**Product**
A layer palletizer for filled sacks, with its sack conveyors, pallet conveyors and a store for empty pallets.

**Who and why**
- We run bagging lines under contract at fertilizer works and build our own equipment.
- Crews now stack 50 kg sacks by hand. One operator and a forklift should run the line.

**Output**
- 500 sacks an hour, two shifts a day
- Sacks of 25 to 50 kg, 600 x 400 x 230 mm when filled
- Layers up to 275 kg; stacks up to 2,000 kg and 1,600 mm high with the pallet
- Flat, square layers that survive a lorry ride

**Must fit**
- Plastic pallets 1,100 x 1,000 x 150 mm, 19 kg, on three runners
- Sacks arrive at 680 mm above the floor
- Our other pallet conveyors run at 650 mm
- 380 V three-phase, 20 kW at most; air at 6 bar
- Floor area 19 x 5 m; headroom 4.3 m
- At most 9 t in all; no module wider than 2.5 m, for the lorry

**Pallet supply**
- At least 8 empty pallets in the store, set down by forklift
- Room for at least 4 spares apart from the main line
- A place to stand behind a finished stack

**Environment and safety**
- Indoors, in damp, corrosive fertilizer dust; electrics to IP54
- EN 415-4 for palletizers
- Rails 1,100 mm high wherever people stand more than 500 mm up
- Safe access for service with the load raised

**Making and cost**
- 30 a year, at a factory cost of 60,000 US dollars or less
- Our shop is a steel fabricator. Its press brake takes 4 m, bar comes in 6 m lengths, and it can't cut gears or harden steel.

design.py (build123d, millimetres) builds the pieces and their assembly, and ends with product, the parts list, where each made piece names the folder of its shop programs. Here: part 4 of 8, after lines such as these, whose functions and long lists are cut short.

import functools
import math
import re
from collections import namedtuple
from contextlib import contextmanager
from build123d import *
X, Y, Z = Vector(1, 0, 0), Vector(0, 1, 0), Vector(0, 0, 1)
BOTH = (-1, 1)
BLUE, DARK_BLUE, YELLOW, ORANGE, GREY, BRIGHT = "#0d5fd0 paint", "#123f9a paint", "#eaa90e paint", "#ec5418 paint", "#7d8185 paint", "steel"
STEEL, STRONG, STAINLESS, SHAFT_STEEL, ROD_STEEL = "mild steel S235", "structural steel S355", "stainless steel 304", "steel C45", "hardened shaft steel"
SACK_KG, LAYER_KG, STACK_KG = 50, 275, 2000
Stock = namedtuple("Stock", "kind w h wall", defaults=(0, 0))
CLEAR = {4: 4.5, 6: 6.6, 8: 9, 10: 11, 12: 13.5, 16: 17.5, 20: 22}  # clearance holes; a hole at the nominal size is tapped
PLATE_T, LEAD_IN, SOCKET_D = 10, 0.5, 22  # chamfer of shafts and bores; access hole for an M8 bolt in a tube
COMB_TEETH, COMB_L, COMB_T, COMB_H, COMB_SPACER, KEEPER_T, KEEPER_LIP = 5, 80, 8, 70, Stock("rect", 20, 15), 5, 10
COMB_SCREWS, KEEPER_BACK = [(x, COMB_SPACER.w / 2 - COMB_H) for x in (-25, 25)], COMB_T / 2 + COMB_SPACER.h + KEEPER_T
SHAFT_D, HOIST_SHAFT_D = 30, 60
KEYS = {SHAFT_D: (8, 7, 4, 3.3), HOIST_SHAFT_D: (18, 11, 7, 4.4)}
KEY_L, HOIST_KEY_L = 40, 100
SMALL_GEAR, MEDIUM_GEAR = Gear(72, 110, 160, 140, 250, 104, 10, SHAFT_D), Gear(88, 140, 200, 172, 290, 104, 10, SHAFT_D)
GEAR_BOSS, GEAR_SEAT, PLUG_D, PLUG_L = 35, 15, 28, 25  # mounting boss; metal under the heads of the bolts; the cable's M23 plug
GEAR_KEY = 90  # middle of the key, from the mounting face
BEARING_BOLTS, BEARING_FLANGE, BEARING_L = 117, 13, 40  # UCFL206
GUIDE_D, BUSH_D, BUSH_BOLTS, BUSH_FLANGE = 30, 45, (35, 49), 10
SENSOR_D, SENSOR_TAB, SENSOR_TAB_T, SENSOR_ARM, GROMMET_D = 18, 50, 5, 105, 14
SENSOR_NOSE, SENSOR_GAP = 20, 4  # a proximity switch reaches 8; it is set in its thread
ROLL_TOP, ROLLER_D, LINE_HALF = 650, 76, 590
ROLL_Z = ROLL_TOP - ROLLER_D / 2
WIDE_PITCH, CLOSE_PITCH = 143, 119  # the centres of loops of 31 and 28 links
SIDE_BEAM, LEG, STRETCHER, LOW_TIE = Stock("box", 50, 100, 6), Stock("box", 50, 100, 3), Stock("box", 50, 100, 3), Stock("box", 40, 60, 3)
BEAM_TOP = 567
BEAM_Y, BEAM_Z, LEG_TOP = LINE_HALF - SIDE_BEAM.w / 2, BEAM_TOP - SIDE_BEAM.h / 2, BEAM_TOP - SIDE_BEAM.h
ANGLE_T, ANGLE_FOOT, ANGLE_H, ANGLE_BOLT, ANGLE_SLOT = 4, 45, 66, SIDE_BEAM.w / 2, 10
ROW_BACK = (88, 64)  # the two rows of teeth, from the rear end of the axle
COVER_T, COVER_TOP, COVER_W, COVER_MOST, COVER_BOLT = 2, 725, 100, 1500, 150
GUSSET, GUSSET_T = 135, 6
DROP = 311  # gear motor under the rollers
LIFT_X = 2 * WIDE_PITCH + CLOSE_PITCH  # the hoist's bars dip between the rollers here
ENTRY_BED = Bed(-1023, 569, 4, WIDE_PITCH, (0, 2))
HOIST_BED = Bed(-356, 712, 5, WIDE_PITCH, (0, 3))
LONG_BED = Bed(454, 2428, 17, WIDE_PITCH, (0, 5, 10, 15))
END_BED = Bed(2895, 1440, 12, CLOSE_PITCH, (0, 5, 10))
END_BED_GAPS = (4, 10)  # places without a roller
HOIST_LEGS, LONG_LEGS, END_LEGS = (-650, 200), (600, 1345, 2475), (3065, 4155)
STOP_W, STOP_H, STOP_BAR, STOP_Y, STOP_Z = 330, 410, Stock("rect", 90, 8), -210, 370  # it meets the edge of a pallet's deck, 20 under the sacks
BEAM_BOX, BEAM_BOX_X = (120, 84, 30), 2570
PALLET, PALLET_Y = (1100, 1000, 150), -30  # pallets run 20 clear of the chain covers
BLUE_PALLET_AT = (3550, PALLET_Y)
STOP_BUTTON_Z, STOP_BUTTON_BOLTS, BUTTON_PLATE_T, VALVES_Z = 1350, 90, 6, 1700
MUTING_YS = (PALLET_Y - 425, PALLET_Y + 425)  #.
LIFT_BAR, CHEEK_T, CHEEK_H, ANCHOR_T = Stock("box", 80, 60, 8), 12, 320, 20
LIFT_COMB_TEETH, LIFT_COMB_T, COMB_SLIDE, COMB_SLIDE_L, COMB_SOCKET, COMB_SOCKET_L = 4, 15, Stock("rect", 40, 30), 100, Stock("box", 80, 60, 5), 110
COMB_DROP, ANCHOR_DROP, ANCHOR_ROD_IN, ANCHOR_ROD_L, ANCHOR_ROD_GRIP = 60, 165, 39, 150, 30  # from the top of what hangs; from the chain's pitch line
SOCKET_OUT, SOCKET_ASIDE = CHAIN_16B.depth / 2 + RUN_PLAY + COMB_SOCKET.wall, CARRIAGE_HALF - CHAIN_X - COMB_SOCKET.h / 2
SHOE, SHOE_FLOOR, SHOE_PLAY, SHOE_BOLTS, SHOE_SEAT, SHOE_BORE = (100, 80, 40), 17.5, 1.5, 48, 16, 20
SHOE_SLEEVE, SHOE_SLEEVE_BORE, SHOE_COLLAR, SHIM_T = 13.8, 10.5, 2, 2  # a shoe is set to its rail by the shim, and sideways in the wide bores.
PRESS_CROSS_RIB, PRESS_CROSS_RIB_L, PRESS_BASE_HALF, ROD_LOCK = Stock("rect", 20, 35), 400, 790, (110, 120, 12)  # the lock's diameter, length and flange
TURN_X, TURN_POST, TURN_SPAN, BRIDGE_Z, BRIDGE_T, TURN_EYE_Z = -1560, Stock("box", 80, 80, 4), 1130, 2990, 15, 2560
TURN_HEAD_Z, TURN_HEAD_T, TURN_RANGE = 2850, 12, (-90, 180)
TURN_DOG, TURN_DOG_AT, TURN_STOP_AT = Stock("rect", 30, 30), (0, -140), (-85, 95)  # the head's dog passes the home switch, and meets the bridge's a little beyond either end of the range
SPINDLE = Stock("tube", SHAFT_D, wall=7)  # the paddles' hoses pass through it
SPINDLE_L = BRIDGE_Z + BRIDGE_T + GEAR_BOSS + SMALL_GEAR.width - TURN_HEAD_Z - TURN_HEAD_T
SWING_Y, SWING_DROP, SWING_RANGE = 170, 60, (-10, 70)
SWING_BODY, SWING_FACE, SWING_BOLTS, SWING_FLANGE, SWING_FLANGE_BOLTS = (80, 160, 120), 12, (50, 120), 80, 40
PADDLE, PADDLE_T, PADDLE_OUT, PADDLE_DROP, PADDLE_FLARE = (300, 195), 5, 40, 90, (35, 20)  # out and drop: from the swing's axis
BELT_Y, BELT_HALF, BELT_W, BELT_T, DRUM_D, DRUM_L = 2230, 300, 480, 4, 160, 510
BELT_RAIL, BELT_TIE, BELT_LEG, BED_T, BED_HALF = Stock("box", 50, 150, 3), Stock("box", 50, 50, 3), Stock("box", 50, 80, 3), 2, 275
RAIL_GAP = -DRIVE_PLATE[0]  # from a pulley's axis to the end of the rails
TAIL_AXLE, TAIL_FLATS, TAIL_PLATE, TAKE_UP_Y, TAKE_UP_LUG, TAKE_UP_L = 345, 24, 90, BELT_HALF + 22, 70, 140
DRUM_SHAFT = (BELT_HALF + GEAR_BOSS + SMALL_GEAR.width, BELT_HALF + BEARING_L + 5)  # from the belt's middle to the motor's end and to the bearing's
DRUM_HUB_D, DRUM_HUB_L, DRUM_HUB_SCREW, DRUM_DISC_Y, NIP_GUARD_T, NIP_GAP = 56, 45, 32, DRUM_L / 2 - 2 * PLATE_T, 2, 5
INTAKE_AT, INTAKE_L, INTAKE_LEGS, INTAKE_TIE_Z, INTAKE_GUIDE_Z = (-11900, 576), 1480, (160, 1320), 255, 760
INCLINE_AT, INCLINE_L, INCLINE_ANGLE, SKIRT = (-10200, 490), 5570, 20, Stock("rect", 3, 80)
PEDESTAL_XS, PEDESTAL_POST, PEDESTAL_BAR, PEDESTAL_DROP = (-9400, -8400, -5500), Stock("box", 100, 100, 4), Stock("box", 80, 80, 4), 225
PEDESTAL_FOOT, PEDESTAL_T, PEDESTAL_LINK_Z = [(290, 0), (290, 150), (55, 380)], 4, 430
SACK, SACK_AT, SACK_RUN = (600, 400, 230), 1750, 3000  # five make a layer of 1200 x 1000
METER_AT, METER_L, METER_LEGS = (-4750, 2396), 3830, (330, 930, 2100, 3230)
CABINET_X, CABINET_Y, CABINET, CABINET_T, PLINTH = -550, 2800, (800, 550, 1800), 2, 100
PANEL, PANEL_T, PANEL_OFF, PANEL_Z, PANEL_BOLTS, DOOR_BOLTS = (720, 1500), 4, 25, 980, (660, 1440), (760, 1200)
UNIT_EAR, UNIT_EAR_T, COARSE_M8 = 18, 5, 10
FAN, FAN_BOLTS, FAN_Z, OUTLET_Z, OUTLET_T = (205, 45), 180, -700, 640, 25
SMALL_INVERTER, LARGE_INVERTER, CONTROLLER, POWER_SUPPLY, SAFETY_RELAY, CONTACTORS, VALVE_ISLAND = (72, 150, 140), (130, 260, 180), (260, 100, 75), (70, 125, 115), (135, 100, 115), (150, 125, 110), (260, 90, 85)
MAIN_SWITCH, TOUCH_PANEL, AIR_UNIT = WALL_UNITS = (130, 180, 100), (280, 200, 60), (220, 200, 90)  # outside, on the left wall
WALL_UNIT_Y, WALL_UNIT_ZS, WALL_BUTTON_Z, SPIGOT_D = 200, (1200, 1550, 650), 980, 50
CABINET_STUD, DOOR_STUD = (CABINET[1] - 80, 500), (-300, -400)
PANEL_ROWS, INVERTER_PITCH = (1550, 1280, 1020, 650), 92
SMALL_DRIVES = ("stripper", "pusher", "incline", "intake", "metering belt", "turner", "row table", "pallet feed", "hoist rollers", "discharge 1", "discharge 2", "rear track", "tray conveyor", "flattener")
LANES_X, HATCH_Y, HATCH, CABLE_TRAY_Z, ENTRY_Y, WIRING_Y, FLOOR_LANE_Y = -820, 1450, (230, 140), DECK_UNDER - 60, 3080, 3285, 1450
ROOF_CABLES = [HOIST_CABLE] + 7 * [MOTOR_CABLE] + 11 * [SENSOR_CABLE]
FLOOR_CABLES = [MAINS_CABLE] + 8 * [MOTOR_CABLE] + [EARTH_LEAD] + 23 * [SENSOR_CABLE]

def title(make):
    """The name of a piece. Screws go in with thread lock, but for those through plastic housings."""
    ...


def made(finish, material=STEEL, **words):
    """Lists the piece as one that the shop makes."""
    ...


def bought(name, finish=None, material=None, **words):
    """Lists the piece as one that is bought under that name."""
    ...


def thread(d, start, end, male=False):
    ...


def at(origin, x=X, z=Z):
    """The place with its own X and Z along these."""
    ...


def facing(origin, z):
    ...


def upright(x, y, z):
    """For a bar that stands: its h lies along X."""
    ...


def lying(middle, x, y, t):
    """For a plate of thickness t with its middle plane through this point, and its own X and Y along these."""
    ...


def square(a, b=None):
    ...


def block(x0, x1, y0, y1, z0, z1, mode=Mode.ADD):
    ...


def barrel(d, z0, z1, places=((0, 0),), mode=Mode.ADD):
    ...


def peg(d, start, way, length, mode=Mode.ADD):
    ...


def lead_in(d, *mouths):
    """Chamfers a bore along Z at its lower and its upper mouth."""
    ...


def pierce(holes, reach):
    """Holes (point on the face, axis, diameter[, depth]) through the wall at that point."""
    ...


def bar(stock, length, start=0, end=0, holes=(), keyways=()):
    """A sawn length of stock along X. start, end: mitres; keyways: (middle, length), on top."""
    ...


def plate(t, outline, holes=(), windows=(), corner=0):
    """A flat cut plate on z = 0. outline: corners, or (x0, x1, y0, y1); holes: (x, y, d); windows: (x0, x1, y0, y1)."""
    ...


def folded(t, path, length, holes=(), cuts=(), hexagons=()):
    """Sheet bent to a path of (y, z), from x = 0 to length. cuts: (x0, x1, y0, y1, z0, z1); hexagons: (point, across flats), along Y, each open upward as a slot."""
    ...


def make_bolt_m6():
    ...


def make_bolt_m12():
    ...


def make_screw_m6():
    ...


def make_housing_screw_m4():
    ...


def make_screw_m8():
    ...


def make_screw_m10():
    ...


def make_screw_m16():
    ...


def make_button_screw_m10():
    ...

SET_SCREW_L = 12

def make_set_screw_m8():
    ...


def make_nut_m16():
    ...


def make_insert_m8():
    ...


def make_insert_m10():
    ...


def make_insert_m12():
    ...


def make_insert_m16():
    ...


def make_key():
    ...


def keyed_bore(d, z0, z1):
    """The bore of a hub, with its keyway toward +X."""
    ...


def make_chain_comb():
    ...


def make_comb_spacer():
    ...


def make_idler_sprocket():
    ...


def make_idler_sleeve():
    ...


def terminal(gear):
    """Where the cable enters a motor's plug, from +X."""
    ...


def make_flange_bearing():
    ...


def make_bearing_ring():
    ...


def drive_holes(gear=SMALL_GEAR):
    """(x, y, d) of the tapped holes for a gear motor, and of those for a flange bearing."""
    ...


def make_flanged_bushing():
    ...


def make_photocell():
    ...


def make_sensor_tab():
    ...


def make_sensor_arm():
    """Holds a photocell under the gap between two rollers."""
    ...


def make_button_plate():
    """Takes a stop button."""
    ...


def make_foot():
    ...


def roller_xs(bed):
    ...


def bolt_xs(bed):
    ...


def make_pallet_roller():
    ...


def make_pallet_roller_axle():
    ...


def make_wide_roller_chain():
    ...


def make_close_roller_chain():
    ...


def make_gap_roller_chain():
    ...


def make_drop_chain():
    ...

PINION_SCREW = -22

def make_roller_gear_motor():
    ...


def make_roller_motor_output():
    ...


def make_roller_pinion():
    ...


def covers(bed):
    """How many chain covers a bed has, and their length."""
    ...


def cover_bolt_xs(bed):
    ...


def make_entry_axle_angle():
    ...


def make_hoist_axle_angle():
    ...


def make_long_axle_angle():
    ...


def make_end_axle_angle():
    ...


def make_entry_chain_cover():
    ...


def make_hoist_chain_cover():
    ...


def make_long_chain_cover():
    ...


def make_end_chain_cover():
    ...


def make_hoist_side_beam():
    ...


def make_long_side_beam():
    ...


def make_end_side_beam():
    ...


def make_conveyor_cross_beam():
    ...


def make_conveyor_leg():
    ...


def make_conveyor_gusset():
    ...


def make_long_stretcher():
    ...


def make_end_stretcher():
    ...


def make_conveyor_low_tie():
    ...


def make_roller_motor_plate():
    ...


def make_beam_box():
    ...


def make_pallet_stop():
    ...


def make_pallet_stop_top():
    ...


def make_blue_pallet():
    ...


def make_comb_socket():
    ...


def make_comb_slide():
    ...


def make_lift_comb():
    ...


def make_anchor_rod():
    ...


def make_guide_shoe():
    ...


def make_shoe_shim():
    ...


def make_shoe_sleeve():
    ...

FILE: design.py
@made(BLUE)
def make_turner_post_cap():
    return plate(BRIDGE_T, (-90, 90, -45, 45), [(dx, 0, 12) for dx in (-66, 66)], corner=8)


@made(BLUE)
def make_turner_bridge():
    holes = [(0, 0, SHAFT_D + 12), (*TURN_DOG_AT, SENSOR_D), *sum(drive_holes(), []), *[(x, y, CLEAR[12]) for x, y in square(132, TURN_SPAN)]]
    return plate(BRIDGE_T, (-100, 100, -TURN_SPAN / 2 - 45, TURN_SPAN / 2 + 45), holes, corner=10)


SPINDLE_KEY = BRIDGE_Z + GEAR_KEY - TURN_HEAD_Z
SWING_SCREWS = [(SWING_FACE + SWING_BODY[0] / 2 + x, SWING_Y + y) for x, y in square(*SWING_BOLTS)]
ARM_SCREWS = [(SWING_Y + y, z - SWING_DROP) for y, z in square(SWING_FLANGE_BOLTS)]


@made(BRIGHT, STRONG)
def make_turner_spindle():
    return bar(SPINDLE, SPINDLE_L, keyways=[(SPINDLE_KEY, KEY_L)])


@made(BLUE)
def make_turner_head():
    """The raised arms lie just below its slots."""
    wide, long = SWING_FACE + SWING_BODY[0], SWING_Y + SWING_BODY[1] / 2
    holes = [(side * x, side * y, CLEAR[8]) for x, y in SWING_SCREWS for side in BOTH] + [(0, 0, SPINDLE.w - 2 * SPINDLE.wall + 1)]
    return plate(TURN_HEAD_T, (-wide, wide, -long, long), holes, [(-10, 10, side * SWING_Y, side * long) for side in BOTH], corner=10)


@made(BLUE)
def make_turner_dog():
    return bar(TURN_DOG, BRIDGE_Z + BRIDGE_T - SENSOR_NOSE - SENSOR_GAP - TURN_HEAD_Z - TURN_HEAD_T)


SWING_ACTUATOR = "pneumatic rotary actuator, twin piston, flange output 80, 50 N m at 6 bar, swing set to 80 degrees, with reed switches"


@bought(SWING_ACTUATOR, "aluminium", "aluminium 6063-T6", grams=5500, threads=[thread(8, (x, y, 0), (x, y, -16)) for x, y in SWING_SCREWS])
def make_swing_actuator():
    wide, long, high = SWING_BODY
    with BuildPart() as body:
        block(SWING_FACE, SWING_FACE + wide, SWING_Y - long / 2, SWING_Y + long / 2, -high, 0)
        chamfer(body.edges().filter_by(Axis.X).group_by(Axis.Z)[0], 12)
        peg(SWING_FLANGE - 9.9, (SWING_FACE, SWING_Y, -SWING_DROP), X, wide / 2, Mode.SUBTRACT)
        barrel(8, -16, 0, SWING_SCREWS, Mode.SUBTRACT)
    return body.part


@bought(SWING_ACTUATOR, BRIGHT, SHAFT_STEEL, threads=[thread(8, (PLATE_T / 2, y, z), (PLATE_T / 2 + 18, y, z)) for y, z in ARM_SCREWS])
def make_swing_flange():
    with BuildPart() as flange:
        peg(SWING_FLANGE, (PLATE_T / 2, SWING_Y, -SWING_DROP), X, SWING_FACE - PLATE_T / 2 - 0.5)
        peg(SWING_FLANGE - 10, (PLATE_T / 2, SWING_Y, -SWING_DROP), X, SWING_BODY[0] / 2)
        pierce([((PLATE_T / 2, y, z), X, 8) for y, z in ARM_SCREWS], 18)
    return flange.part


@made("stainless steel", STAINLESS)
def make_paddle_arm():
    hub, back, low = SWING_FLANGE / 2 - 2, PADDLE_OUT + PADDLE_T, -PADDLE_DROP - PADDLE[1] + 25
    outline = [(-hub, hub), (hub, hub), (back + 35, -PADDLE_DROP), (back + 15, low), (back, low), (back, 5 - PADDLE_DROP), (-hub, -hub)]
    return plate(PLATE_T, outline, [(y, z, CLEAR[8]) for y, z in square(SWING_FLANGE_BOLTS)], corner=4)


@made("stainless steel", STAINLESS)
def make_turner_paddle():
    (long, high), (run, rise) = PADDLE, PADDLE_FLARE
    return folded(PADDLE_T, [(-long / 2 - run, rise), (-long / 2, 0), (long / 2, 0), (long / 2 + run, rise)], high)

# Belt conveyors

def belt_loop(centres):
    with BuildPart() as belt:
        with BuildSketch(Plane.XZ):
            with Locations((centres / 2, 0)):
                SlotCenterToCenter(centres, DRUM_D + 2 * BELT_T)
                SlotCenterToCenter(centres, DRUM_D, mode=Mode.SUBTRACT)
        extrude(amount=BELT_W / 2, both=True)
    return belt.part


def belt_bed(centres):
    return plate(BED_T, (RAIL_GAP, centres - RAIL_GAP, -BED_HALF, BED_HALF))


@bought("conveyor belt, PVC, 480 x 3460, closed in place by a hinged splice", "#c9c7bd rubber", "rubber")
def make_intake_belt():
    return belt_loop(INTAKE_L)


@bought("conveyor belt, rough-top rubber, 480 x 11640, closed in place by a hinged splice", "black rubber", "rubber")
def make_incline_belt():
    return belt_loop(INCLINE_L)


@bought("conveyor belt, PVC, 480 x 8160, closed in place by a hinged splice", "#8f9498 rubber", "rubber")
def make_metering_belt():
    return belt_loop(METER_L)


@made(BLUE)
def make_intake_rail():
    return bar(BELT_RAIL, INTAKE_L - 2 * RAIL_GAP)


@made(BLUE)
def make_incline_rail():
    return bar(BELT_RAIL, INCLINE_L - 2 * RAIL_GAP)


@made(BLUE)
def make_metering_rail():
    return bar(BELT_RAIL, METER_L - 2 * RAIL_GAP)


@made(BLUE)
def make_intake_bed():
    return belt_bed(INTAKE_L)


@made(BLUE)
def make_incline_bed():
    return belt_bed(INCLINE_L / 2 + RAIL_GAP)


@made(BLUE)
def make_metering_bed():
    return belt_bed(METER_L / 2 + RAIL_GAP)


@made(BLUE)
def make_belt_tie():
    return bar(BELT_TIE, 2 * (BELT_HALF - BELT_RAIL.w))


@made(BLUE)
def make_tail_plate():
    high = BELT_RAIL.h / 2
    return plate(PLATE_T, (-TAIL_PLATE, RAIL_GAP, -high, high), windows=[(-TAIL_PLATE, 35, -TAIL_FLATS / 2 - 0.25, TAIL_FLATS / 2 + 0.25)], corner=5)


@made(BLUE)
def make_nip_guard():
    """Closes the nip where the belt runs onto its tail pulley."""
    under = -DRUM_D / 2 - BELT_T - NIP_GAP
    return folded(NIP_GUARD_T, [(BELT_HALF, under + 45), (BELT_HALF, under), (-BELT_HALF, under), (-BELT_HALF, under + 45)], TAIL_PLATE + RAIL_GAP)


@made(BLUE)
def make_take_up_lug():
    return plate(PLATE_T, (-25, 25, BELT_HALF - TAKE_UP_Y, 22), [(0, 0, CLEAR[12])])


@bought(f"ROD M12x{TAKE_UP_L}")
def make_take_up_rod():
    with BuildPart() as rod:
        barrel(12, -TAKE_UP_L, 0)
    return rod.part


TAIL_PULLEY = "belt pulley 160 x 510, crowned, on sealed ball bearings, axle 30 with flats"


def pulley_shell():
    with BuildPart() as shell:
        peg(DRUM_D, (0, -DRUM_L / 2, 0), Y, DRUM_L)
        peg(DRUM_D - 8, (0, 16 - DRUM_L / 2, 0), Y, DRUM_L - 32, Mode.SUBTRACT)
        peg(SHAFT_D + 0.1, (0, -DRUM_L, 0), Y, 2 * DRUM_L, Mode.SUBTRACT)
    return shell.part


def flatted_axle(half, shoulder):
    peg(SHAFT_D, (0, -half, 0), Y, 2 * half)
    for side in BOTH:
        for face in BOTH:
            block(-SHAFT_D, SHAFT_D, side * shoulder, side * half, face * TAIL_FLATS / 2, face * SHAFT_D, Mode.SUBTRACT)


@bought(TAIL_PULLEY, "zinc steel")
def make_idle_pulley():
    return pulley_shell()


@bought(TAIL_PULLEY, BRIGHT, threads=[thread(12, (-SHAFT_D / 2, side * TAKE_UP_Y, 0), (SHAFT_D / 2, side * TAKE_UP_Y, 0)) for side in BOTH])
def make_idle_pulley_axle():
    with BuildPart() as axle:
        flatted_axle(TAIL_AXLE, BELT_HALF - PLATE_T - 0.5)
        pierce([((0, side * TAKE_UP_Y, 0), X, 12) for side in BOTH], SHAFT_D)
    return axle.part


DRUM_TUBE = Stock("tube", DRUM_D, wall=5)


@made("black paint")
def make_drum_tube():
    return bar(DRUM_TUBE, DRUM_L)


@made("black paint")
def make_drum_disc():
    with BuildPart() as disc:
        barrel(DRUM_D - 2 * DRUM_TUBE.wall - 0.4, 0, PLATE_T)
        barrel(DRUM_HUB_D + 0.4, 0, PLATE_T, mode=Mode.SUBTRACT)
        barrel(11, 0, PLATE_T, [(57.5, 0)], Mode.SUBTRACT)
    return disc.part


@bought(f"weld-on hub {DRUM_HUB_D} x {DRUM_HUB_L}, bore 30 H7 with DIN 6885 keyway, tapped M8", BRIGHT, threads=[thread(8, (-DRUM_HUB_D / 2, 0, DRUM_HUB_SCREW), (-SHAFT_D / 2, 0, DRUM_HUB_SCREW))])
def make_drum_hub():
    with BuildPart() as hub:
        barrel(DRUM_HUB_D, 0, DRUM_HUB_L)
        keyed_bore(SHAFT_D, 0, DRUM_HUB_L)
        lead_in(SHAFT_D, 0, DRUM_HUB_L)
        peg(8, (0, 0, DRUM_HUB_SCREW), -X, DRUM_HUB_D, Mode.SUBTRACT)
    return hub.part


DRUM_KEYS = [DRUM_SHAFT[0] + y for y in (-BELT_HALF - GEAR_KEY, -DRUM_DISC_Y - DRUM_HUB_L / 2, DRUM_DISC_Y + DRUM_HUB_L / 2)]


@made(BRIGHT, STRONG)
def make_drum_shaft():
    return bar(Stock("round", SHAFT_D), sum(DRUM_SHAFT), keyways=[(middle, KEY_L) for middle in DRUM_KEYS])


@made(BLUE)
def make_intake_leg():
    return bar(BELT_LEG, INTAKE_AT[1] - BELT_RAIL.h / 2 - PLATE_T)


@made("#d5d3ca paint")
def make_intake_guide():
    return folded(3, [(0, 70), (0, 0), (22, 0)][::-1], INTAKE_L + 60)


@made("#d5d3ca paint")
def make_intake_guide_post():
    return bar(Stock("box", 20, 30, 2), INTAKE_GUIDE_Z - INTAKE_AT[1] - BELT_RAIL.h / 2 - 40)


@made(BLUE)
def make_incline_skirt():
    return bar(SKIRT, INCLINE_L - 2 * RAIL_GAP)


def incline_z(x):
    return INCLINE_AT[1] + (x - INCLINE_AT[0]) * math.tan(math.radians(INCLINE_ANGLE))


def pedestal_post(x):
    return bar(PEDESTAL_POST, incline_z(x) - PEDESTAL_DROP - PEDESTAL_BAR.h / 2 - 130)


@made(BLUE)
def make_low_pedestal_post():
    return pedestal_post(PEDESTAL_XS[0])


@made(BLUE)
def make_middle_pedestal_post():
    return pedestal_post(PEDESTAL_XS[1])


@made(BLUE)
def make_high_pedestal_post():
    return pedestal_post(PEDESTAL_XS[2])


@made(BLUE)
def make_pedestal_cheek():
    half = [(120, 100), (150, 0), *PEDESTAL_FOOT]
    return plate(PEDESTAL_T, [*half, *[(-x, z) for x, z in half[::-1]]])


@made(BLUE)
def make_pedestal_rim():
    (toe, _), (_, knee), (neck, top) = PEDESTAL_FOOT
    return folded(PEDESTAL_T, [(155, 0), (toe, 0), (toe, knee), (neck + 2, top - 2)], PEDESTAL_POST.h)


@made(BLUE)
def make_pedestal_bar():
    return bar(PEDESTAL_BAR, 2 * BELT_HALF)


@made(BLUE)
def make_pedestal_lug():
    return plate(8, (-45, 45, -PEDESTAL_BAR.h / 2 - 5, PEDESTAL_DROP - 30), corner=8)


@made(BLUE)
def make_pedestal_link():
    return bar(Stock("box", 60, 120, 4), PEDESTAL_XS[1] - PEDESTAL_XS[0] - PEDESTAL_POST.h)


@bought("woven sack, filled, 50 kg", "#c6dcee plastic", "PP", prop=True, grams=1000 * SACK_KG)
def make_sack():
    long, wide, high = SACK
    with BuildPart() as sack:
        with BuildSketch(Plane.XZ) as side:
            Polygon((-long / 2, 0.4 * high), (-0.36 * long, 0), (0.36 * long, 0), (long / 2, 0.4 * high), (0.32 * long, high), (-0.32 * long, high), align=None)
            fillet(side.vertices().sort_by(Axis.X)[1:5], 130)
        extrude(amount=wide / 2, both=True)
        with BuildSketch(Plane.YZ):
            with Locations((0, high / 2)):
                RectangleRounded(wide - 2, high + 2, 0.42 * high)
        extrude(amount=long, both=True, mode=Mode.INTERSECT)
    return sack.part


# Control cabinet

CABINET_NAME = "sheet steel enclosure 800 x 550 x 1800, IP54, with floor, plinth, door gasket, earth stud and two sealed cable entry strips"
WALL_SCREW_ZS = [z + side * (size[1] + UNIT_EAR) / 2 for size, z in zip(WALL_UNITS, WALL_UNIT_ZS) for side in BOTH] + [WALL_BUTTON_Z + side * STOP_BUTTON_BOLTS / 2 for side in BOTH]


def lanes(cables):
    """(x, d) of cables that lie side by side."""
    return [(LANES_X + sum(cables[:k]) + 3 * k + d / 2, d) for k, d in enumerate(cables)]


@bought(CABINET_NAME, "#a6a9a8 paint", "steel DC01", threads=[thread(8, (x, PANEL_OFF, PANEL_Z + z), (x, 5, PANEL_Z + z)) for x, z in square(*PANEL_BOLTS)]
        + [thread(8, (x, CABINET[1], PANEL_Z + z), (x, CABINET[1] - 20, PANEL_Z + z)) for x, z in square(*DOOR_BOLTS)]
        + [thread(4, (-CABINET[0] / 2, WALL_UNIT_Y, z), (8 - CABINET[0] / 2, WALL_UNIT_Y, z)) for z in WALL_SCREW_ZS])
def make_cabinet():
    wide, deep, high = CABINET
    entry = ENTRY_Y - CABINET_Y
    with BuildPart() as case:
        block(-wide / 2, wide / 2, 0, deep, 0, high)
        for low, top in ((0, PLINTH - CABINET_T), (PLINTH, high - CABINET_T)):
            block(CABINET_T - wide / 2, wide / 2 - CABINET_T, CABINET_T, deep - 20, low, top, Mode.SUBTRACT)
        block(30 - wide / 2, wide / 2 - 30, CABINET_T, deep, PLINTH, high - 30, Mode.SUBTRACT)
        for cables, z in ((ROOF_CABLES, high), (FLOOR_CABLES, PLINTH)):
            left, right = LANES_X - CABINET_X - 15, lanes(cables)[-1][0] - CABINET_X + 15
            block(left, right, entry - 20, entry + 20, z, z + 6)
            pierce([((x - CABINET_X, entry, z), Z, d + 0.2) for x, d in lanes(cables)], 7)
        block(left, right, 0, deep, 0, 40, Mode.SUBTRACT)
        peg(8, (-wide / 2, *CABINET_STUD), X, 20)
        for z in WALL_SCREW_ZS:
            peg(10, (-wide / 2, WALL_UNIT_Y, z), X, 8)
        pierce([((-wide / 2, WALL_UNIT_Y, z), X, 4) for z in WALL_SCREW_ZS] + [((-wide / 2, WALL_UNIT_Y, z), X, SPIGOT_D + 1) for z in WALL_UNIT_ZS], 9)
        pierce([((-wide / 2, WALL_UNIT_Y, WALL_BUTTON_Z), X, GROMMET_D)], 9)
        for x, z in square(*PANEL_BOLTS):
            peg(20, (x, 0, PANEL_Z + z), Y, PANEL_OFF)
            peg(8, (x, PANEL_OFF, PANEL_Z + z), -Y, 20, Mode.SUBTRACT)
        for x, z in square(*DOOR_BOLTS):
            peg(8, (x, deep, PANEL_Z + z), -Y, 20, Mode.SUBTRACT)
    return case.part


@made("#a6a9a8 paint")
def make_cabinet_door():
    wide, _, high = CABINET
    vents = [(-FAN_BOLTS / 2 + 15, FAN_BOLTS / 2 - 15, middle + z - 3, middle + z + 3) for middle in (FAN_Z, OUTLET_Z) for z in range(-72, 73, 12)]
    fan = [(x, middle + z, CLEAR[6]) for middle in (FAN_Z, OUTLET_Z) for x, z in square(FAN_BOLTS)]
    return plate(CABINET_T, (-wide / 2, wide / 2, 80 - PANEL_Z, high - PANEL_Z), [(x, z, COARSE_M8) for x, z in square(*DOOR_BOLTS)] + fan, vents, corner=5)


@bought("filter fan 24 V 20 W, 300 m3/h", "black plastic", "PC-ABS V0", grams=900, threads=[thread(6, (x, y, 0), (x, y, -25)) for x, y in square(FAN_BOLTS)])
def make_cabinet_fan():
    side, deep = FAN
    with BuildPart() as fan:
        block(-side / 2, side / 2, -side / 2, side / 2, -deep, 0)
        barrel(170, -deep, 0, mode=Mode.SUBTRACT)
        barrel(70, -deep, -6)
        with BuildSketch(Plane.XY.offset(-deep)):
            with PolarLocations(60, 7):
                Rectangle(56, 24)
        extrude(amount=deep / 2)
        barrel(6, -25, 0, square(FAN_BOLTS), Mode.SUBTRACT)
    return fan.part


@bought("outlet filter 205 x 205, IP54", "black plastic", "PC-ABS V0", grams=300, threads=[thread(6, (x, y, 0), (x, y, -OUTLET_T)) for x, y in square(FAN_BOLTS)])
def make_outlet_filter():
    side, clear = FAN[0], FAN_BOLTS / 2 - 12
    with BuildPart() as frame:
        block(-side / 2, side / 2, -side / 2, side / 2, -OUTLET_T, 0)
        block(-clear, clear, -clear, clear, -OUTLET_T, 0, Mode.SUBTRACT)
        barrel(6, -OUTLET_T, 0, square(FAN_BOLTS), Mode.SUBTRACT)
    return frame.part


def panel_unit(size, spigot=False):
    """A housing with an ear at top and bottom, and a terminal strip or handle on its face; a spigot leads its cables through a wall."""
    wide, high, deep = size
    with BuildPart() as case:
        block(-wide / 2, wide / 2, -high / 2 - UNIT_EAR, high / 2 + UNIT_EAR, 0, UNIT_EAR_T)
        block(-wide / 2, wide / 2, -high / 2, high / 2, 0, deep - 8)
        block(5 - wide / 2, wide / 2 - 5, -15, 15, 0, deep)
        barrel(CLEAR[4], 0, UNIT_EAR_T, unit_ears(size), Mode.SUBTRACT)
        if spigot:
            barrel(SPIGOT_D, -8, 0)
    return case.part


def unit_ears(size):
    return [(0, side * (size[1] + UNIT_EAR) / 2) for side in BOTH]


@bought("frequency inverter 380 V 1.5 kW 4.1 A, with heat sink and fan, brake output, encoder input and safe torque off", "#33373c plastic", "PC-ABS V0", grams=1300)
def make_small_inverter():
    return panel_unit(SMALL_INVERTER)


@bought("frequency inverter 380 V 7.5 kW 17 A, with heat sink and fan, brake output, braking resistor, encoder input and safe torque off", "#33373c plastic", "PC-ABS V0", grams=4200)
def make_hoist_inverter():
    return panel_unit(LARGE_INVERTER)


@bought("programmable controller 24 V, 48 inputs, 32 outputs and drive bus", "#59616a plastic", "PC-ABS V0", grams=900)
def make_controller():
    return panel_unit(CONTROLLER)


@bought("power supply 380 V to 24 V 10 A, with fuse", "aluminium", "aluminium 5052-H32", grams=1000)
def make_power_supply():
    return panel_unit(POWER_SUPPLY)


@bought("modular safety relay 24 V, twelve two-channel inputs, with muting and manual reset", "#e0b818 plastic", "PA6 V0", grams=700)
def make_safety_relay():
    return panel_unit(SAFETY_RELAY)


@bought("feed block 380 V 63 A, with a fuse for each branch, two contactors and earth terminal", "#d9dad5 plastic", "PA6 V0", grams=2200)
def make_feed_block():
    return panel_unit(CONTACTORS)


@bought("main switch 380 V 63 A, lockable, in its box, IP65", "#e0b818 plastic", "PC", grams=900)
def make_main_switch():
    return panel_unit(MAIN_SWITCH, spigot=True)


@bought("touch panel 10 inch, 24 V 10 W, in its box, IP65", "#33373c plastic", "PC-ABS V0", grams=1600)
def make_touch_panel():
    return panel_unit(TOUCH_PANEL, spigot=True)


@bought("valve island 24 V, 6 bar, 2000 l/min, IP65, seven 5/3 valves that vent in the middle, two 3/2 valves, with throttles and silencers", "aluminium", "aluminium 6063-T6", grams=2400)
def make_valve_island():
    return panel_unit(VALVE_ISLAND)


@bought("air service unit G1/2, 24 V, IP65: lockable shut-off, filter with drain, regulator, pressure switch, soft-start and dump valve", "aluminium", "aluminium 6063-T6", grams=2000)
def make_air_service_unit():
    return panel_unit(AIR_UNIT, spigot=True)


PANEL_UNITS = {  # piece, size, x, row
    "mains": (make_feed_block, CONTACTORS, -240, 0), "24 V": (make_power_supply, POWER_SUPPLY, -105, 0), "safety": (make_safety_relay, SAFETY_RELAY, 200, 3),
    "controller": (make_controller, CONTROLLER, 170, 0), "hoist": (make_hoist_inverter, LARGE_INVERTER, -220, 3),
    **{name: (make_small_inverter, SMALL_INVERTER, (k % 7 - 3) * INVERTER_PITCH, 1 + k // 7) for k, name in enumerate(SMALL_DRIVES)},
}


@made("zinc steel", "galvanised steel DX51D")
def make_cabinet_panel():
    holes = [(x, PANEL_ROWS[row] - PANEL_Z + z, 4) for _, size, x, row in PANEL_UNITS.values() for _, z in unit_ears(size)]
    return plate(PANEL_T, (-PANEL[0] / 2, PANEL[0] / 2, -PANEL[1] / 2, PANEL[1] / 2), holes + [(x, z, COARSE_M8) for x, z in square(*PANEL_BOLTS)], corner=5)


@bought("emergency stop button 24 V, two break contacts, in its box", "#e0b818 plastic", "PC", grams=250)
def make_stop_button():
    with BuildPart() as box:
        block(-36, 36, -STOP_BUTTON_BOLTS / 2 - 9, STOP_BUTTON_BOLTS / 2 + 9, 0, UNIT_EAR_T)
        block(-36, 36, -36, 36, 0, 55)
        barrel(24, 55, 72)
        barrel(40, 72, 84)
        fillet(box.faces().sort_by(Axis.Z)[-1].edges(), 6)
        barrel(CLEAR[4], 0, UNIT_EAR_T, [(0, side * STOP_BUTTON_BOLTS / 2) for side in BOTH], Mode.SUBTRACT)
    return box.part


# Where the copies stand, what joins and moves them, and the order in which they go together

PLACES, BOXES, BODIES = {}, {}, {"frame": []}
JOINS, JOINTS, COUPLES, LOOPS, DRIVES, STOPS, MOUNTED, CABLES = [], [], [], [], [], [], [], []
BENCHES = [{"steps": [], "copies": [], "body": "frame"}]
TERMINALS = {}


def numbers(vector):
    return [round(v, 4) + 0 for v in Vector(vector)]


def spot(place, point=(0, 0, 0)):
    return (place * Pos(point)).position


def aim(place, way):
    return spot(place, way) - spot(place)


@functools.cache
def corners(make):
    box = make().bounding_box()
    return [Vector(x, y, z) for x in (box.min.X, box.max.X) for y in (box.min.Y, box.max.Y) for z in (box.min.Z, box.max.Z)]


def overlaps(a, b):
    return sorted(min(hi, other_hi) - max(lo, other_lo) for (lo, hi), (other_lo, other_hi) in zip(BOXES[a], BOXES[b]))


def near(a, b):
    return overlaps(a, b)[0] > -0.2


def meets(a, b):
    return near(a, b) and overlaps(a, b)[1] > 0.5


def copy_of(make, place, body=None):
    """One more copy of a piece; gives its name."""
    PLACES.setdefault(title(make), []).append(place)
    name = f"{title(make)}-{len(PLACES[title(make)])}"
    BOXES[name] = [(min(v), max(v)) for v in zip(*[spot(place, corner) for corner in corners(make)])]
    BODIES.setdefault(body or BENCHES[-1]["body"], []).append(name)
    for bench in BENCHES:
        bench["copies"].append(name)
    return name


def step(names, way, travel):
    """Copies that come the same way, and lie apart, share a step."""
    steps, move = BENCHES[-1]["steps"], {"from": numbers(way), "travel": round(travel)}
    if steps and {k: steps[-1].get(k) for k in move} == move and len(names) == 1 and all(other.rpartition("-")[0] == names[0].rpartition("-")[0] and not near(other, names[0]) for other in steps[-1]["put"]):
        steps[-1]["put"] += names
    else:
        steps.append({"put": list(names), **move})


def put(make, *places, way=Z, own=None, travel=None, to=(), body=None):
    """Puts a copy at each place. It comes from way, or along its own axis own, and is welded to the copies of the pieces to that it meets."""
    names = []
    for place in places:
        there = [other for other in BENCHES[-1]["copies"] if other.rpartition("-")[0] in map(title, to)]
        names.append(name := copy_of(make, place, body))
        JOINS.extend([name, other, "weld"] for other in there if meets(name, other))
        coming = aim(place, own) if own else way
        reach = [aim(place, corner).dot(coming) for corner in corners(make)]
        step([name], coming, travel or max(reach) - min(reach) + 20)
    return names


def screws(make, place, points, z=0.0, up=1, body=None, travel=None):
    """Screws at these (x, y) of a place, their heads bearing at z and pointing to +Z or (up = -1) to -Z."""
    return put(make, *[place * facing((x, y, z), Z * up) for x, y, *_ in points], own=Z, travel=travel, body=body)


def inserts(d, place, points, to, z=0.0, up=1):
    """Threaded inserts at these (x, y) of a place, flush at z, welded into the pieces to."""
    make = {8: make_insert_m8, 10: make_insert_m10, 12: make_insert_m12, 16: make_insert_m16}[d]
    put(make, *[place * facing((x, y, z), Z * up) for x, y, *_ in points], own=Z, to=to)


def fit(make, place, *legs, body=None, aside=None):
    """Puts a copy whose way out has several legs. aside: what is pushed off its place meanwhile."""
    name = copy_of(make, place, body)
    BENCHES[-1]["steps"].append({"put": [name], "path": [numbers(leg) for leg in legs], **({"aside": aside} if aside else {})})
    return name


def unit(fixed, moving, place, body, way, travel, on=None, turned=None):
    """A bought unit of a fixed and a moving part."""
    names = [copy_of(fixed, place, on), copy_of(moving, turned or place, body)]
    step(names, way, travel)
    return names


def wind(make, place):
    """A chain or belt is laid round its wheels and closed there by a connecting link or a splice; it is listed as wound"""
    name = copy_of(make, place, "frame")
    BENCHES[-1]["steps"].append({"put": [name], "in_place": "wound"})
    return name


@contextmanager
def group(name, way=Z, travel=1000, path=None, body=None):
    """What is put inside this is built aside, and then comes as one."""
    BENCHES.append({"steps": [], "copies": [], "body": body or BENCHES[-1]["body"]})
    yield
    steps = BENCHES.pop()["steps"]
    move = {"path": [numbers(leg) for leg in path]} if path else {"from": numbers(way), "travel": travel}
    BENCHES[-1]["steps"] += [{"group": name, "steps": steps}, {"put": [f"@{name}"], **move}]


def joint(name, kind, point, axis, span=None, on="frame", **words):
    JOINTS.append({"name": name, "type": kind, "on": on, "moves": name, "at": numbers(point), "axis": numbers(axis), **({"range": list(span)} if span else {}), **words})


def couple(follows, drive, follower, driver, belt):
    COUPLES.append({"follows": follows, "drive": drive, "between": [follower, driver], "belt": belt})


def drive(name, by, rated, peak, speed, brake=False):
    DRIVES.append({"joint": name, "by": by, "rated": rated, "peak": peak, "speed": speed, "brake": brake})


def key_place(shaft, middle, d=SHAFT_D):
    return shaft * Pos(middle, 0, d / 2 - KEYS[d][2])


def keyed_shaft(make, place, keys):
    """A shaft with a key in each keyway."""
    name = put(make, place)[0]
    put(make_key, *[key_place(place, middle) for middle in keys], own=Z)
    return name


def hub_place(shaft, along, side):
    """For a hub on a shaft, keyway on key, its own Z toward that end of the shaft."""
    return shaft * at((along, 0, 0), Z, X * side)


def set_screw(hub, z, d=SHAFT_D, body=None):
    put(make_set_screw_m8, hub * facing((-d / 2 - SET_SCREW_L, 0, z), -X), own=Z, travel=120, body=body)


def gear_motor(case, output, gear, place, key_way, body, label, shaft=None):
    """Slides a gear motor onto its keyed shaft, and bolts it down."""
    out = aim(place, Z)
    names = unit(case, output, place, body, out, GEAR_BOSS + gear.width + 30, "frame", at(spot(place), key_way, out))
    screws(make_screw_m10 if gear.bolt == 10 else make_screw_m16, place, square(gear.square), GEAR_SEAT, body="frame")
    if shaft:
        JOINS.append([names[1], shaft, "clamp"])
    TERMINALS[label] = (spot(place, terminal(gear)), aim(place, X))
    return names


def flange_bearing(place, shaft, body):
    ring = unit(make_flange_bearing, make_bearing_ring, place, body, aim(place, Z), 70, "frame")[1]
    screws(make_bolt_m12, place, drive_holes()[1], BEARING_FLANGE, body="frame")
    JOINS.append([ring, shaft, "clamp"])


def idler(name, place, behind, sleeve=make_idler_sleeve, sprocket=make_idler_sprocket, aside=()):
    """An idler sprocket on a plate, bolted from behind it. aside: the further legs of its way out."""
    fixed, wheel = copy_of(sleeve, place), copy_of(sprocket, place, name)
    BENCHES[-1]["steps"].append({"put": [fixed, wheel], "path": [numbers(leg) for leg in (aim(place, Z) * 60, *aside)]})
    screws(make_screw_m16, place, [(0, 0)], -behind, up=-1)
    joint(name, "hinge", spot(place), aim(place, Z))
    return wheel


def sensor(make, tab, label, aside=()):
    """A sensor in its tab, looking along the tab's -Z. aside: the further legs of its way out."""
    fit(make, tab * Pos(0, 0, SENSOR_TAB_T), aim(tab, Z) * 40, *aside)
    TERMINALS[label] = (spot(tab, (0, 0, SENSOR_TAB_T + 40)), aim(tab, Z))


def roller_eye(label, leg_x, side, y=PALLET_Y):
    """A photocell that looks up between two rollers at a pallet's runner, from an arm on that side of a cross beam."""
    arm = at((leg_x + side * (STRETCHER.w / 2 + SENSOR_ARM), y, BEAM_TOP - 10), X * side, -Z)
    put(make_sensor_arm, arm, to=[make_conveyor_cross_beam])
    sensor(make_photocell, arm, label)


def on_wall(point, out):
    """For a housing on an upright face: its own Y points up."""
    return at(point, Z.cross(out), out)


def stop_button(label, place, to=()):
    """A stop button; to: the pieces that its own plate is welded to."""
    if to:
        put(make_button_plate, place, own=Z, to=to)
        place = place * Pos(0, 0, BUTTON_PLATE_T)
    put(make_stop_button, place, own=Z)
    screws(make_housing_screw_m4, place, [(0, side * STOP_BUTTON_BOLTS / 2) for side in BOTH], UNIT_EAR_T)
    TERMINALS[label] = (spot(place, (20, -36, 30)), -Z)


def wall_unit(piece, size, place):
    put(piece, place, own=Z)
    screws(make_housing_screw_m4, place, unit_ears(size), UNIT_EAR_T)


def on_run(point, outward, sideways):
    """The place of a comb on a chain's pitch line: its own Y points out of the loop."""
    return at(point, outward.cross(sideways), sideways)


def fasten_run(place, along, body, legs, away):
    """Sets a comb into a run that lies on its keeper, and screws it there. Comb and spacer leave along the run, and then by these legs; away: the last legs, of the screws too."""
    comb = fit(make_chain_comb, place * Pos(0, 0, -COMB_T / 2), aim(place, -Y) * 15, along * (COMB_L + 20), *legs, *away, body=body)
    fit(make_comb_spacer, place * Pos(-COMB_L / 2, COMB_SCREWS[0][1], (COMB_T + COMB_SPACER.h) / 2), along * (COMB_L + 20), *legs, *away, body=body)
    for point in COMB_SCREWS:
        fit(make_screw_m8, place * Pos(*point, KEEPER_BACK), aim(place, Z) * 40, *away, body=body)
    return comb


def guided_cylinder(name, place, barrel_piece, rod_piece, air, bolt, guide, apart, t, out, face, face_t, stroke, lock=None):
    """A cylinder behind a plate of thickness t, two guide rods in bushings beside it, and the face that they push: its piece and place, then (piece, places) of what is welded on it."""
    guides = [place * Pos(side * apart / 2, 0, 0) for side in BOTH]
    for where in guides:
        put(make_flanged_bushing, where * Pos(0, 0, t), own=Z)
        screws(make_screw_m6, where, square(*BUSH_BOLTS), t + BUSH_FLANGE)
    names = unit(barrel_piece, rod_piece, place, name, -aim(place, Z), out + 20)
    if lock:
        put(lock, place * Pos(0, 0, t), own=Z, travel=out + 20)
    screws(bolt, place, square(air.square), t + (ROD_LOCK[2] if lock else 0))
    put(guide, *[where * at((0, 0, out), -Z, X) for where in guides], own=-X, body=name)
    if face[2:]:
        with group(f"{name} face", aim(place, Z), 120, body=name):
            put(*face[:2])
            for piece, places in face[2:]:
                put(piece, *places, to=[face[0], face[2][0]])
    else:
        put(*face, way=aim(place, Z), travel=60, body=name)
    screws(make_button_screw_m10, place, [(x, 0) for x in (-apart / 2, 0, apart / 2)], out + face_t, body=name)
    TERMINALS[name] = (spot(place, (0, 0, -air.length - stroke)), -aim(place, Z))
    return names


def conveyor_frame(beam, start, legs, gussets, motor_x):
    """The welded frame of a roller conveyor. gussets: (leg, side)."""
    inner = LINE_HALF - SIDE_BEAM.w
    put(beam, *[Pos(start, side * BEAM_Y, BEAM_Z) for side in BOTH])
    put(make_conveyor_cross_beam, *[at((x, -inner, BEAM_Z), Y) for x in legs], to=[beam])
    put(make_conveyor_leg, *[upright(x, side * BEAM_Y, PLATE_T) for x in legs for side in BOTH], way=-Z, to=[beam])
    MOUNTED.extend(put(make_foot, *[at((x, side * BEAM_Y, 0), X * -side) for x in legs for side in BOTH], way=-Z, to=[make_conveyor_leg]))
    for side in BOTH:
        places = [at((x + hand * LEG.h / 2, side * (LINE_HALF - 12) + hand * GUSSET_T / 2, LEG_TOP), X * hand, Y * -hand) for x, hand in gussets]
        put(make_conveyor_gusset, *places, way=Y * side, travel=40, to=[beam, make_conveyor_leg])
    put(make_roller_motor_plate, at((motor_x, LINE_HALF, ROLL_Z - DROP), X, -Y), way=Y, to=[beam])


def drop_roller(axle, shell, start, body, rails):
    """A roller drops into the slots of its two rails, which hold its axle by the flats; gives its (x, joint, copy)."""
    names = unit(axle, shell, at(start, Z, Y), body, Z, 100)
    JOINS.extend([names[0], rail, "rests"] for rail in rails)
    joint(body, "hinge", start, Y)
    return start[0], body, names[1]


def roller_bed(name, bed, angle, gaps=()):
    """Two axle angles and their rollers."""
    angles = put(angle, at((bed.start + bed.length, LINE_HALF, BEAM_TOP), -X), Pos(bed.start, -LINE_HALF, BEAM_TOP))
    screws(make_bolt_m6, Pos(bed.start, 0, BEAM_TOP), [(x, side * (LINE_HALF - ANGLE_BOLT)) for x in bolt_xs(bed) for side in BOTH], ANGLE_T)
    xs = [bed.start + x for k, x in enumerate(roller_xs(bed)) if k not in gaps]
    return [drop_roller(make_pallet_roller_axle, make_pallet_roller, (x, -LINE_HALF, ROLL_Z), f"{name} roller {k + 1}", angles) for k, x in enumerate(xs)]


def roller_drive(name, x, y, z, hand, motor=(make_roller_gear_motor, make_roller_motor_output, 120, 240, 336, True)):
    """A gear motor behind the rear face y, and its pinion; gives (x, joint, copy) of the pinion."""
    place, hub = at((x, y, z), X * hand, Y), at((x, y - ROW_BACK[1], z), -X, -Y)
    by = gear_motor(*motor[:2], SMALL_GEAR, place, -X, name, name)
    put(make_key, hub * at((SHAFT_D / 2 - KEYS[SHAFT_D][2], 0, 6), Z, X), own=Z, travel=15, body=name)
    pinion = put(make_roller_pinion, hub, way=-Y, body=name)[0]
    set_screw(hub, PINION_SCREW, body=name)
    joint(name, "hinge", (x, y, z), Y)
    drive(name, by, *motor[2:])
    return x, name, pinion


def roller_chains(pinion, low, rollers, row, y, z):
    """From the pinion at height low to the first roller, then from roller to roller in alternate rows."""
    loops = {WIDE_PITCH: make_wide_roller_chain, CLOSE_PITCH: make_close_roller_chain, 2 * CLOSE_PITCH: make_gap_roller_chain}
    for k, (before, after) in enumerate(zip([pinion, *rollers], rollers)):
        start = Vector(before[0], y - ROW_BACK[(row + k) % 2], z if k else low)
        run = Vector(after[0], start.Y, z) - start
        couple(after[1], before[1], after[2], before[2], wind(loops.get(round(run.length), make_drop_chain), at(start, run, Y)))


def cover_bed(cover, bed):
    count, length = covers(bed)
    put(cover, *[Pos(bed.start + k * length, LINE_HALF, BEAM_Z) for k in range(count)])
    screws(make_bolt_m6, facing((bed.start, LINE_HALF, BEAM_Z), Y), [(x, 0) for x in cover_bolt_xs(bed)], COVER_T)


def lay_roller_conveyors():
    low, line = ROLL_Z - DROP, (LINE_HALF, ROLL_Z)
    with group("hoist conveyor"):
        conveyor_frame(make_hoist_side_beam, ENTRY_BED.start, HOIST_LEGS, (), -LIFT_X)
        tab = at((HOIST_LEGS[0] + (STRETCHER.w + SENSOR_TAB) / 2, 0, BEAM_TOP - 10), X, -Z)  # looks up between two rollers, and sees a pallet's tail pass; the encoder then stops it in the middle
        put(make_sensor_tab, tab, to=[make_conveyor_cross_beam])
        sensor(make_photocell, tab, "pallet's tail")
        roller_eye("pallet on the hoist", HOIST_LEGS[1], -1)
        entry, middle = roller_bed("entry", ENTRY_BED, make_entry_axle_angle), roller_bed("hoist", HOIST_BED, make_hoist_axle_angle)
        pinion = roller_drive("hoist rollers", -LIFT_X, LINE_HALF, low, 1)
        roller_chains(pinion, low, entry[::-1], 0, *line)
        roller_chains(pinion, low, middle, 1, *line)
        cover_bed(make_entry_chain_cover, ENTRY_BED)
        cover_bed(make_hoist_chain_cover, HOIST_BED)

    with group("discharge 1"):
        motor_x = LONG_BED.start + roller_xs(LONG_BED)[-1] - CLOSE_PITCH
        conveyor_frame(make_long_side_beam, LONG_BED.start, LONG_LEGS, ((LONG_LEGS[1], 1), (LONG_LEGS[2], -1)), motor_x)
        for side in BOTH:
            put(make_long_stretcher, Pos(LONG_LEGS[1] + LEG.h / 2, side * BEAM_Y, 225), way=Y * side, to=[make_conveyor_leg])
        put(make_conveyor_low_tie, *[at((x, SIDE_BEAM.w - LINE_HALF, 225), Y) for x in LONG_LEGS[1:]], way=X, travel=100, to=[make_conveyor_leg])
        put(make_beam_box, at((BEAM_BOX_X, -LINE_HALF - BEAM_BOX[2], BEAM_Z), X, Y), way=-Y, to=[make_long_side_beam])
        for hand, y in zip(("front", "rear"), MUTING_YS):
            roller_eye(f"{hand} muting", LONG_LEGS[0], 1, y)
        roller_eye("pallet on discharge 1", LONG_LEGS[2], 1)
        rollers = roller_bed("discharge 1", LONG_BED, make_long_axle_angle)
        roller_chains(roller_drive("discharge 1", motor_x, LINE_HALF, low, -1), low, rollers[::-1], 0, *line)
        cover_bed(make_long_chain_cover, LONG_BED)

    with group("discharge 2"):
        motor_x, end = END_BED.start + roller_xs(END_BED)[END_BED_GAPS[0]], END_BED.start + END_BED.length
        conveyor_frame(make_end_side_beam, END_BED.start, END_LEGS, [(x, hand) for x in END_LEGS for hand in BOTH], motor_x)
        for side in BOTH:
            put(make_end_stretcher, Pos(END_LEGS[0] + LEG.h / 2, side * BEAM_Y, 180 if side > 0 else 270), way=Y * side, to=[make_conveyor_leg])
        put(make_conveyor_low_tie, *[at((x, SIDE_BEAM.w - LINE_HALF, 270), Y) for x in END_LEGS], way=X, travel=100, to=[make_conveyor_leg])
        put(make_conveyor_cross_beam, at((end - STRETCHER.w / 2, SIDE_BEAM.w - LINE_HALF, BEAM_Z), Y), way=X, to=[make_end_side_beam])
        stop_x = end + STOP_BAR.w / 2
        put(make_pallet_stop, *[at((stop_x, STOP_Y + y, STOP_Z), Z, Y) for y in (STOP_BAR.h / 2, STOP_W - STOP_BAR.h / 2)], way=X, to=[make_conveyor_cross_beam])
        put(make_pallet_stop_top, at((stop_x, STOP_Y, STOP_Z + STOP_H - STOP_BAR.h / 2), Y), to=[make_pallet_stop])
        tab = at((stop_x, PALLET_Y, STOP_Z + STOP_H - STOP_BAR.h - SENSOR_TAB / 2), Y, X)  # in line with a pallet's middle runner
        put(make_sensor_tab, tab, way=X, travel=80, to=[make_pallet_stop_top])
        stop_button("stop at the end", on_wall((end, 400, ROLL_Z), X), [make_conveyor_cross_beam])
        pinion = roller_drive("discharge 2", motor_x, LINE_HALF, low, -1)
        rollers = roller_bed("discharge 2", END_BED, make_end_axle_angle, END_BED_GAPS)
        roller_chains(pinion, low, rollers[END_BED_GAPS[0] - 1::-1], 0, *line)
        roller_chains(pinion, low, rollers[END_BED_GAPS[0]:], 1, *line)
        cover_bed(make_end_chain_cover, END_BED)
        sensor(make_photocell, tab, "pallet at the end")
    put(make_blue_pallet, Pos(*BLUE_PALLET_AT, ROLL_TOP), body="blue pallet")
    joint("blue pallet", "slide", (*BLUE_PALLET_AT, ROLL_TOP), X, (-600, end - BLUE_PALLET_AT[0] - PALLET[0] / 2), loose=True)

def shoes(*places):
    for seat in places:
        place = seat * Pos(0, 0, SHIM_T)
        put(make_shoe_shim, seat, own=Z)
        put(make_guide_shoe, place, own=Z)
        bolts = [(0, side * SHOE_BOLTS / 2) for side in BOTH]
        screws(make_shoe_sleeve, place, bolts, travel=60)
        screws(make_screw_m8, place, bolts, SHOE_SEAT + SHOE_COLLAR)


def hang(run, socket_aside, holder):
    """A comb's socket is welded to the holder; the comb goes in on its rod, between two nuts. run: on the pitch line, level with the top of what hangs."""
    rod, slide_end = run * Pos(0, -ANCHOR_ROD_IN, 0), -COMB_DROP - COMB_SLIDE_L / 2
    put(make_comb_socket, Pos(socket_aside) * run * upright(0, SOCKET_OUT - COMB_SOCKET.w / 2, -COMB_DROP - COMB_SOCKET_L / 2), to=[holder])
    with group(f"lift comb {len(PLACES[title(make_comb_socket)])}", travel=260):
        put(make_comb_slide, rod * upright(0, 0, slide_end))
        comb = put(make_lift_comb, run * lying((0, 0, -COMB_DROP), Z, Y, LIFT_COMB_T), own=Y, to=[make_comb_slide])[0]
        put(make_anchor_rod, rod * Pos(0, 0, slide_end + ANCHOR_ROD_GRIP), way=-Z)
        put(make_nut_m16, rod * Pos(0, 0, -ANCHOR_DROP), way=-Z, travel=100)
    put(make_nut_m16, rod * facing((0, 0, -ANCHOR_DROP - ANCHOR_T), -Z), way=-Z, travel=70)
    return comb
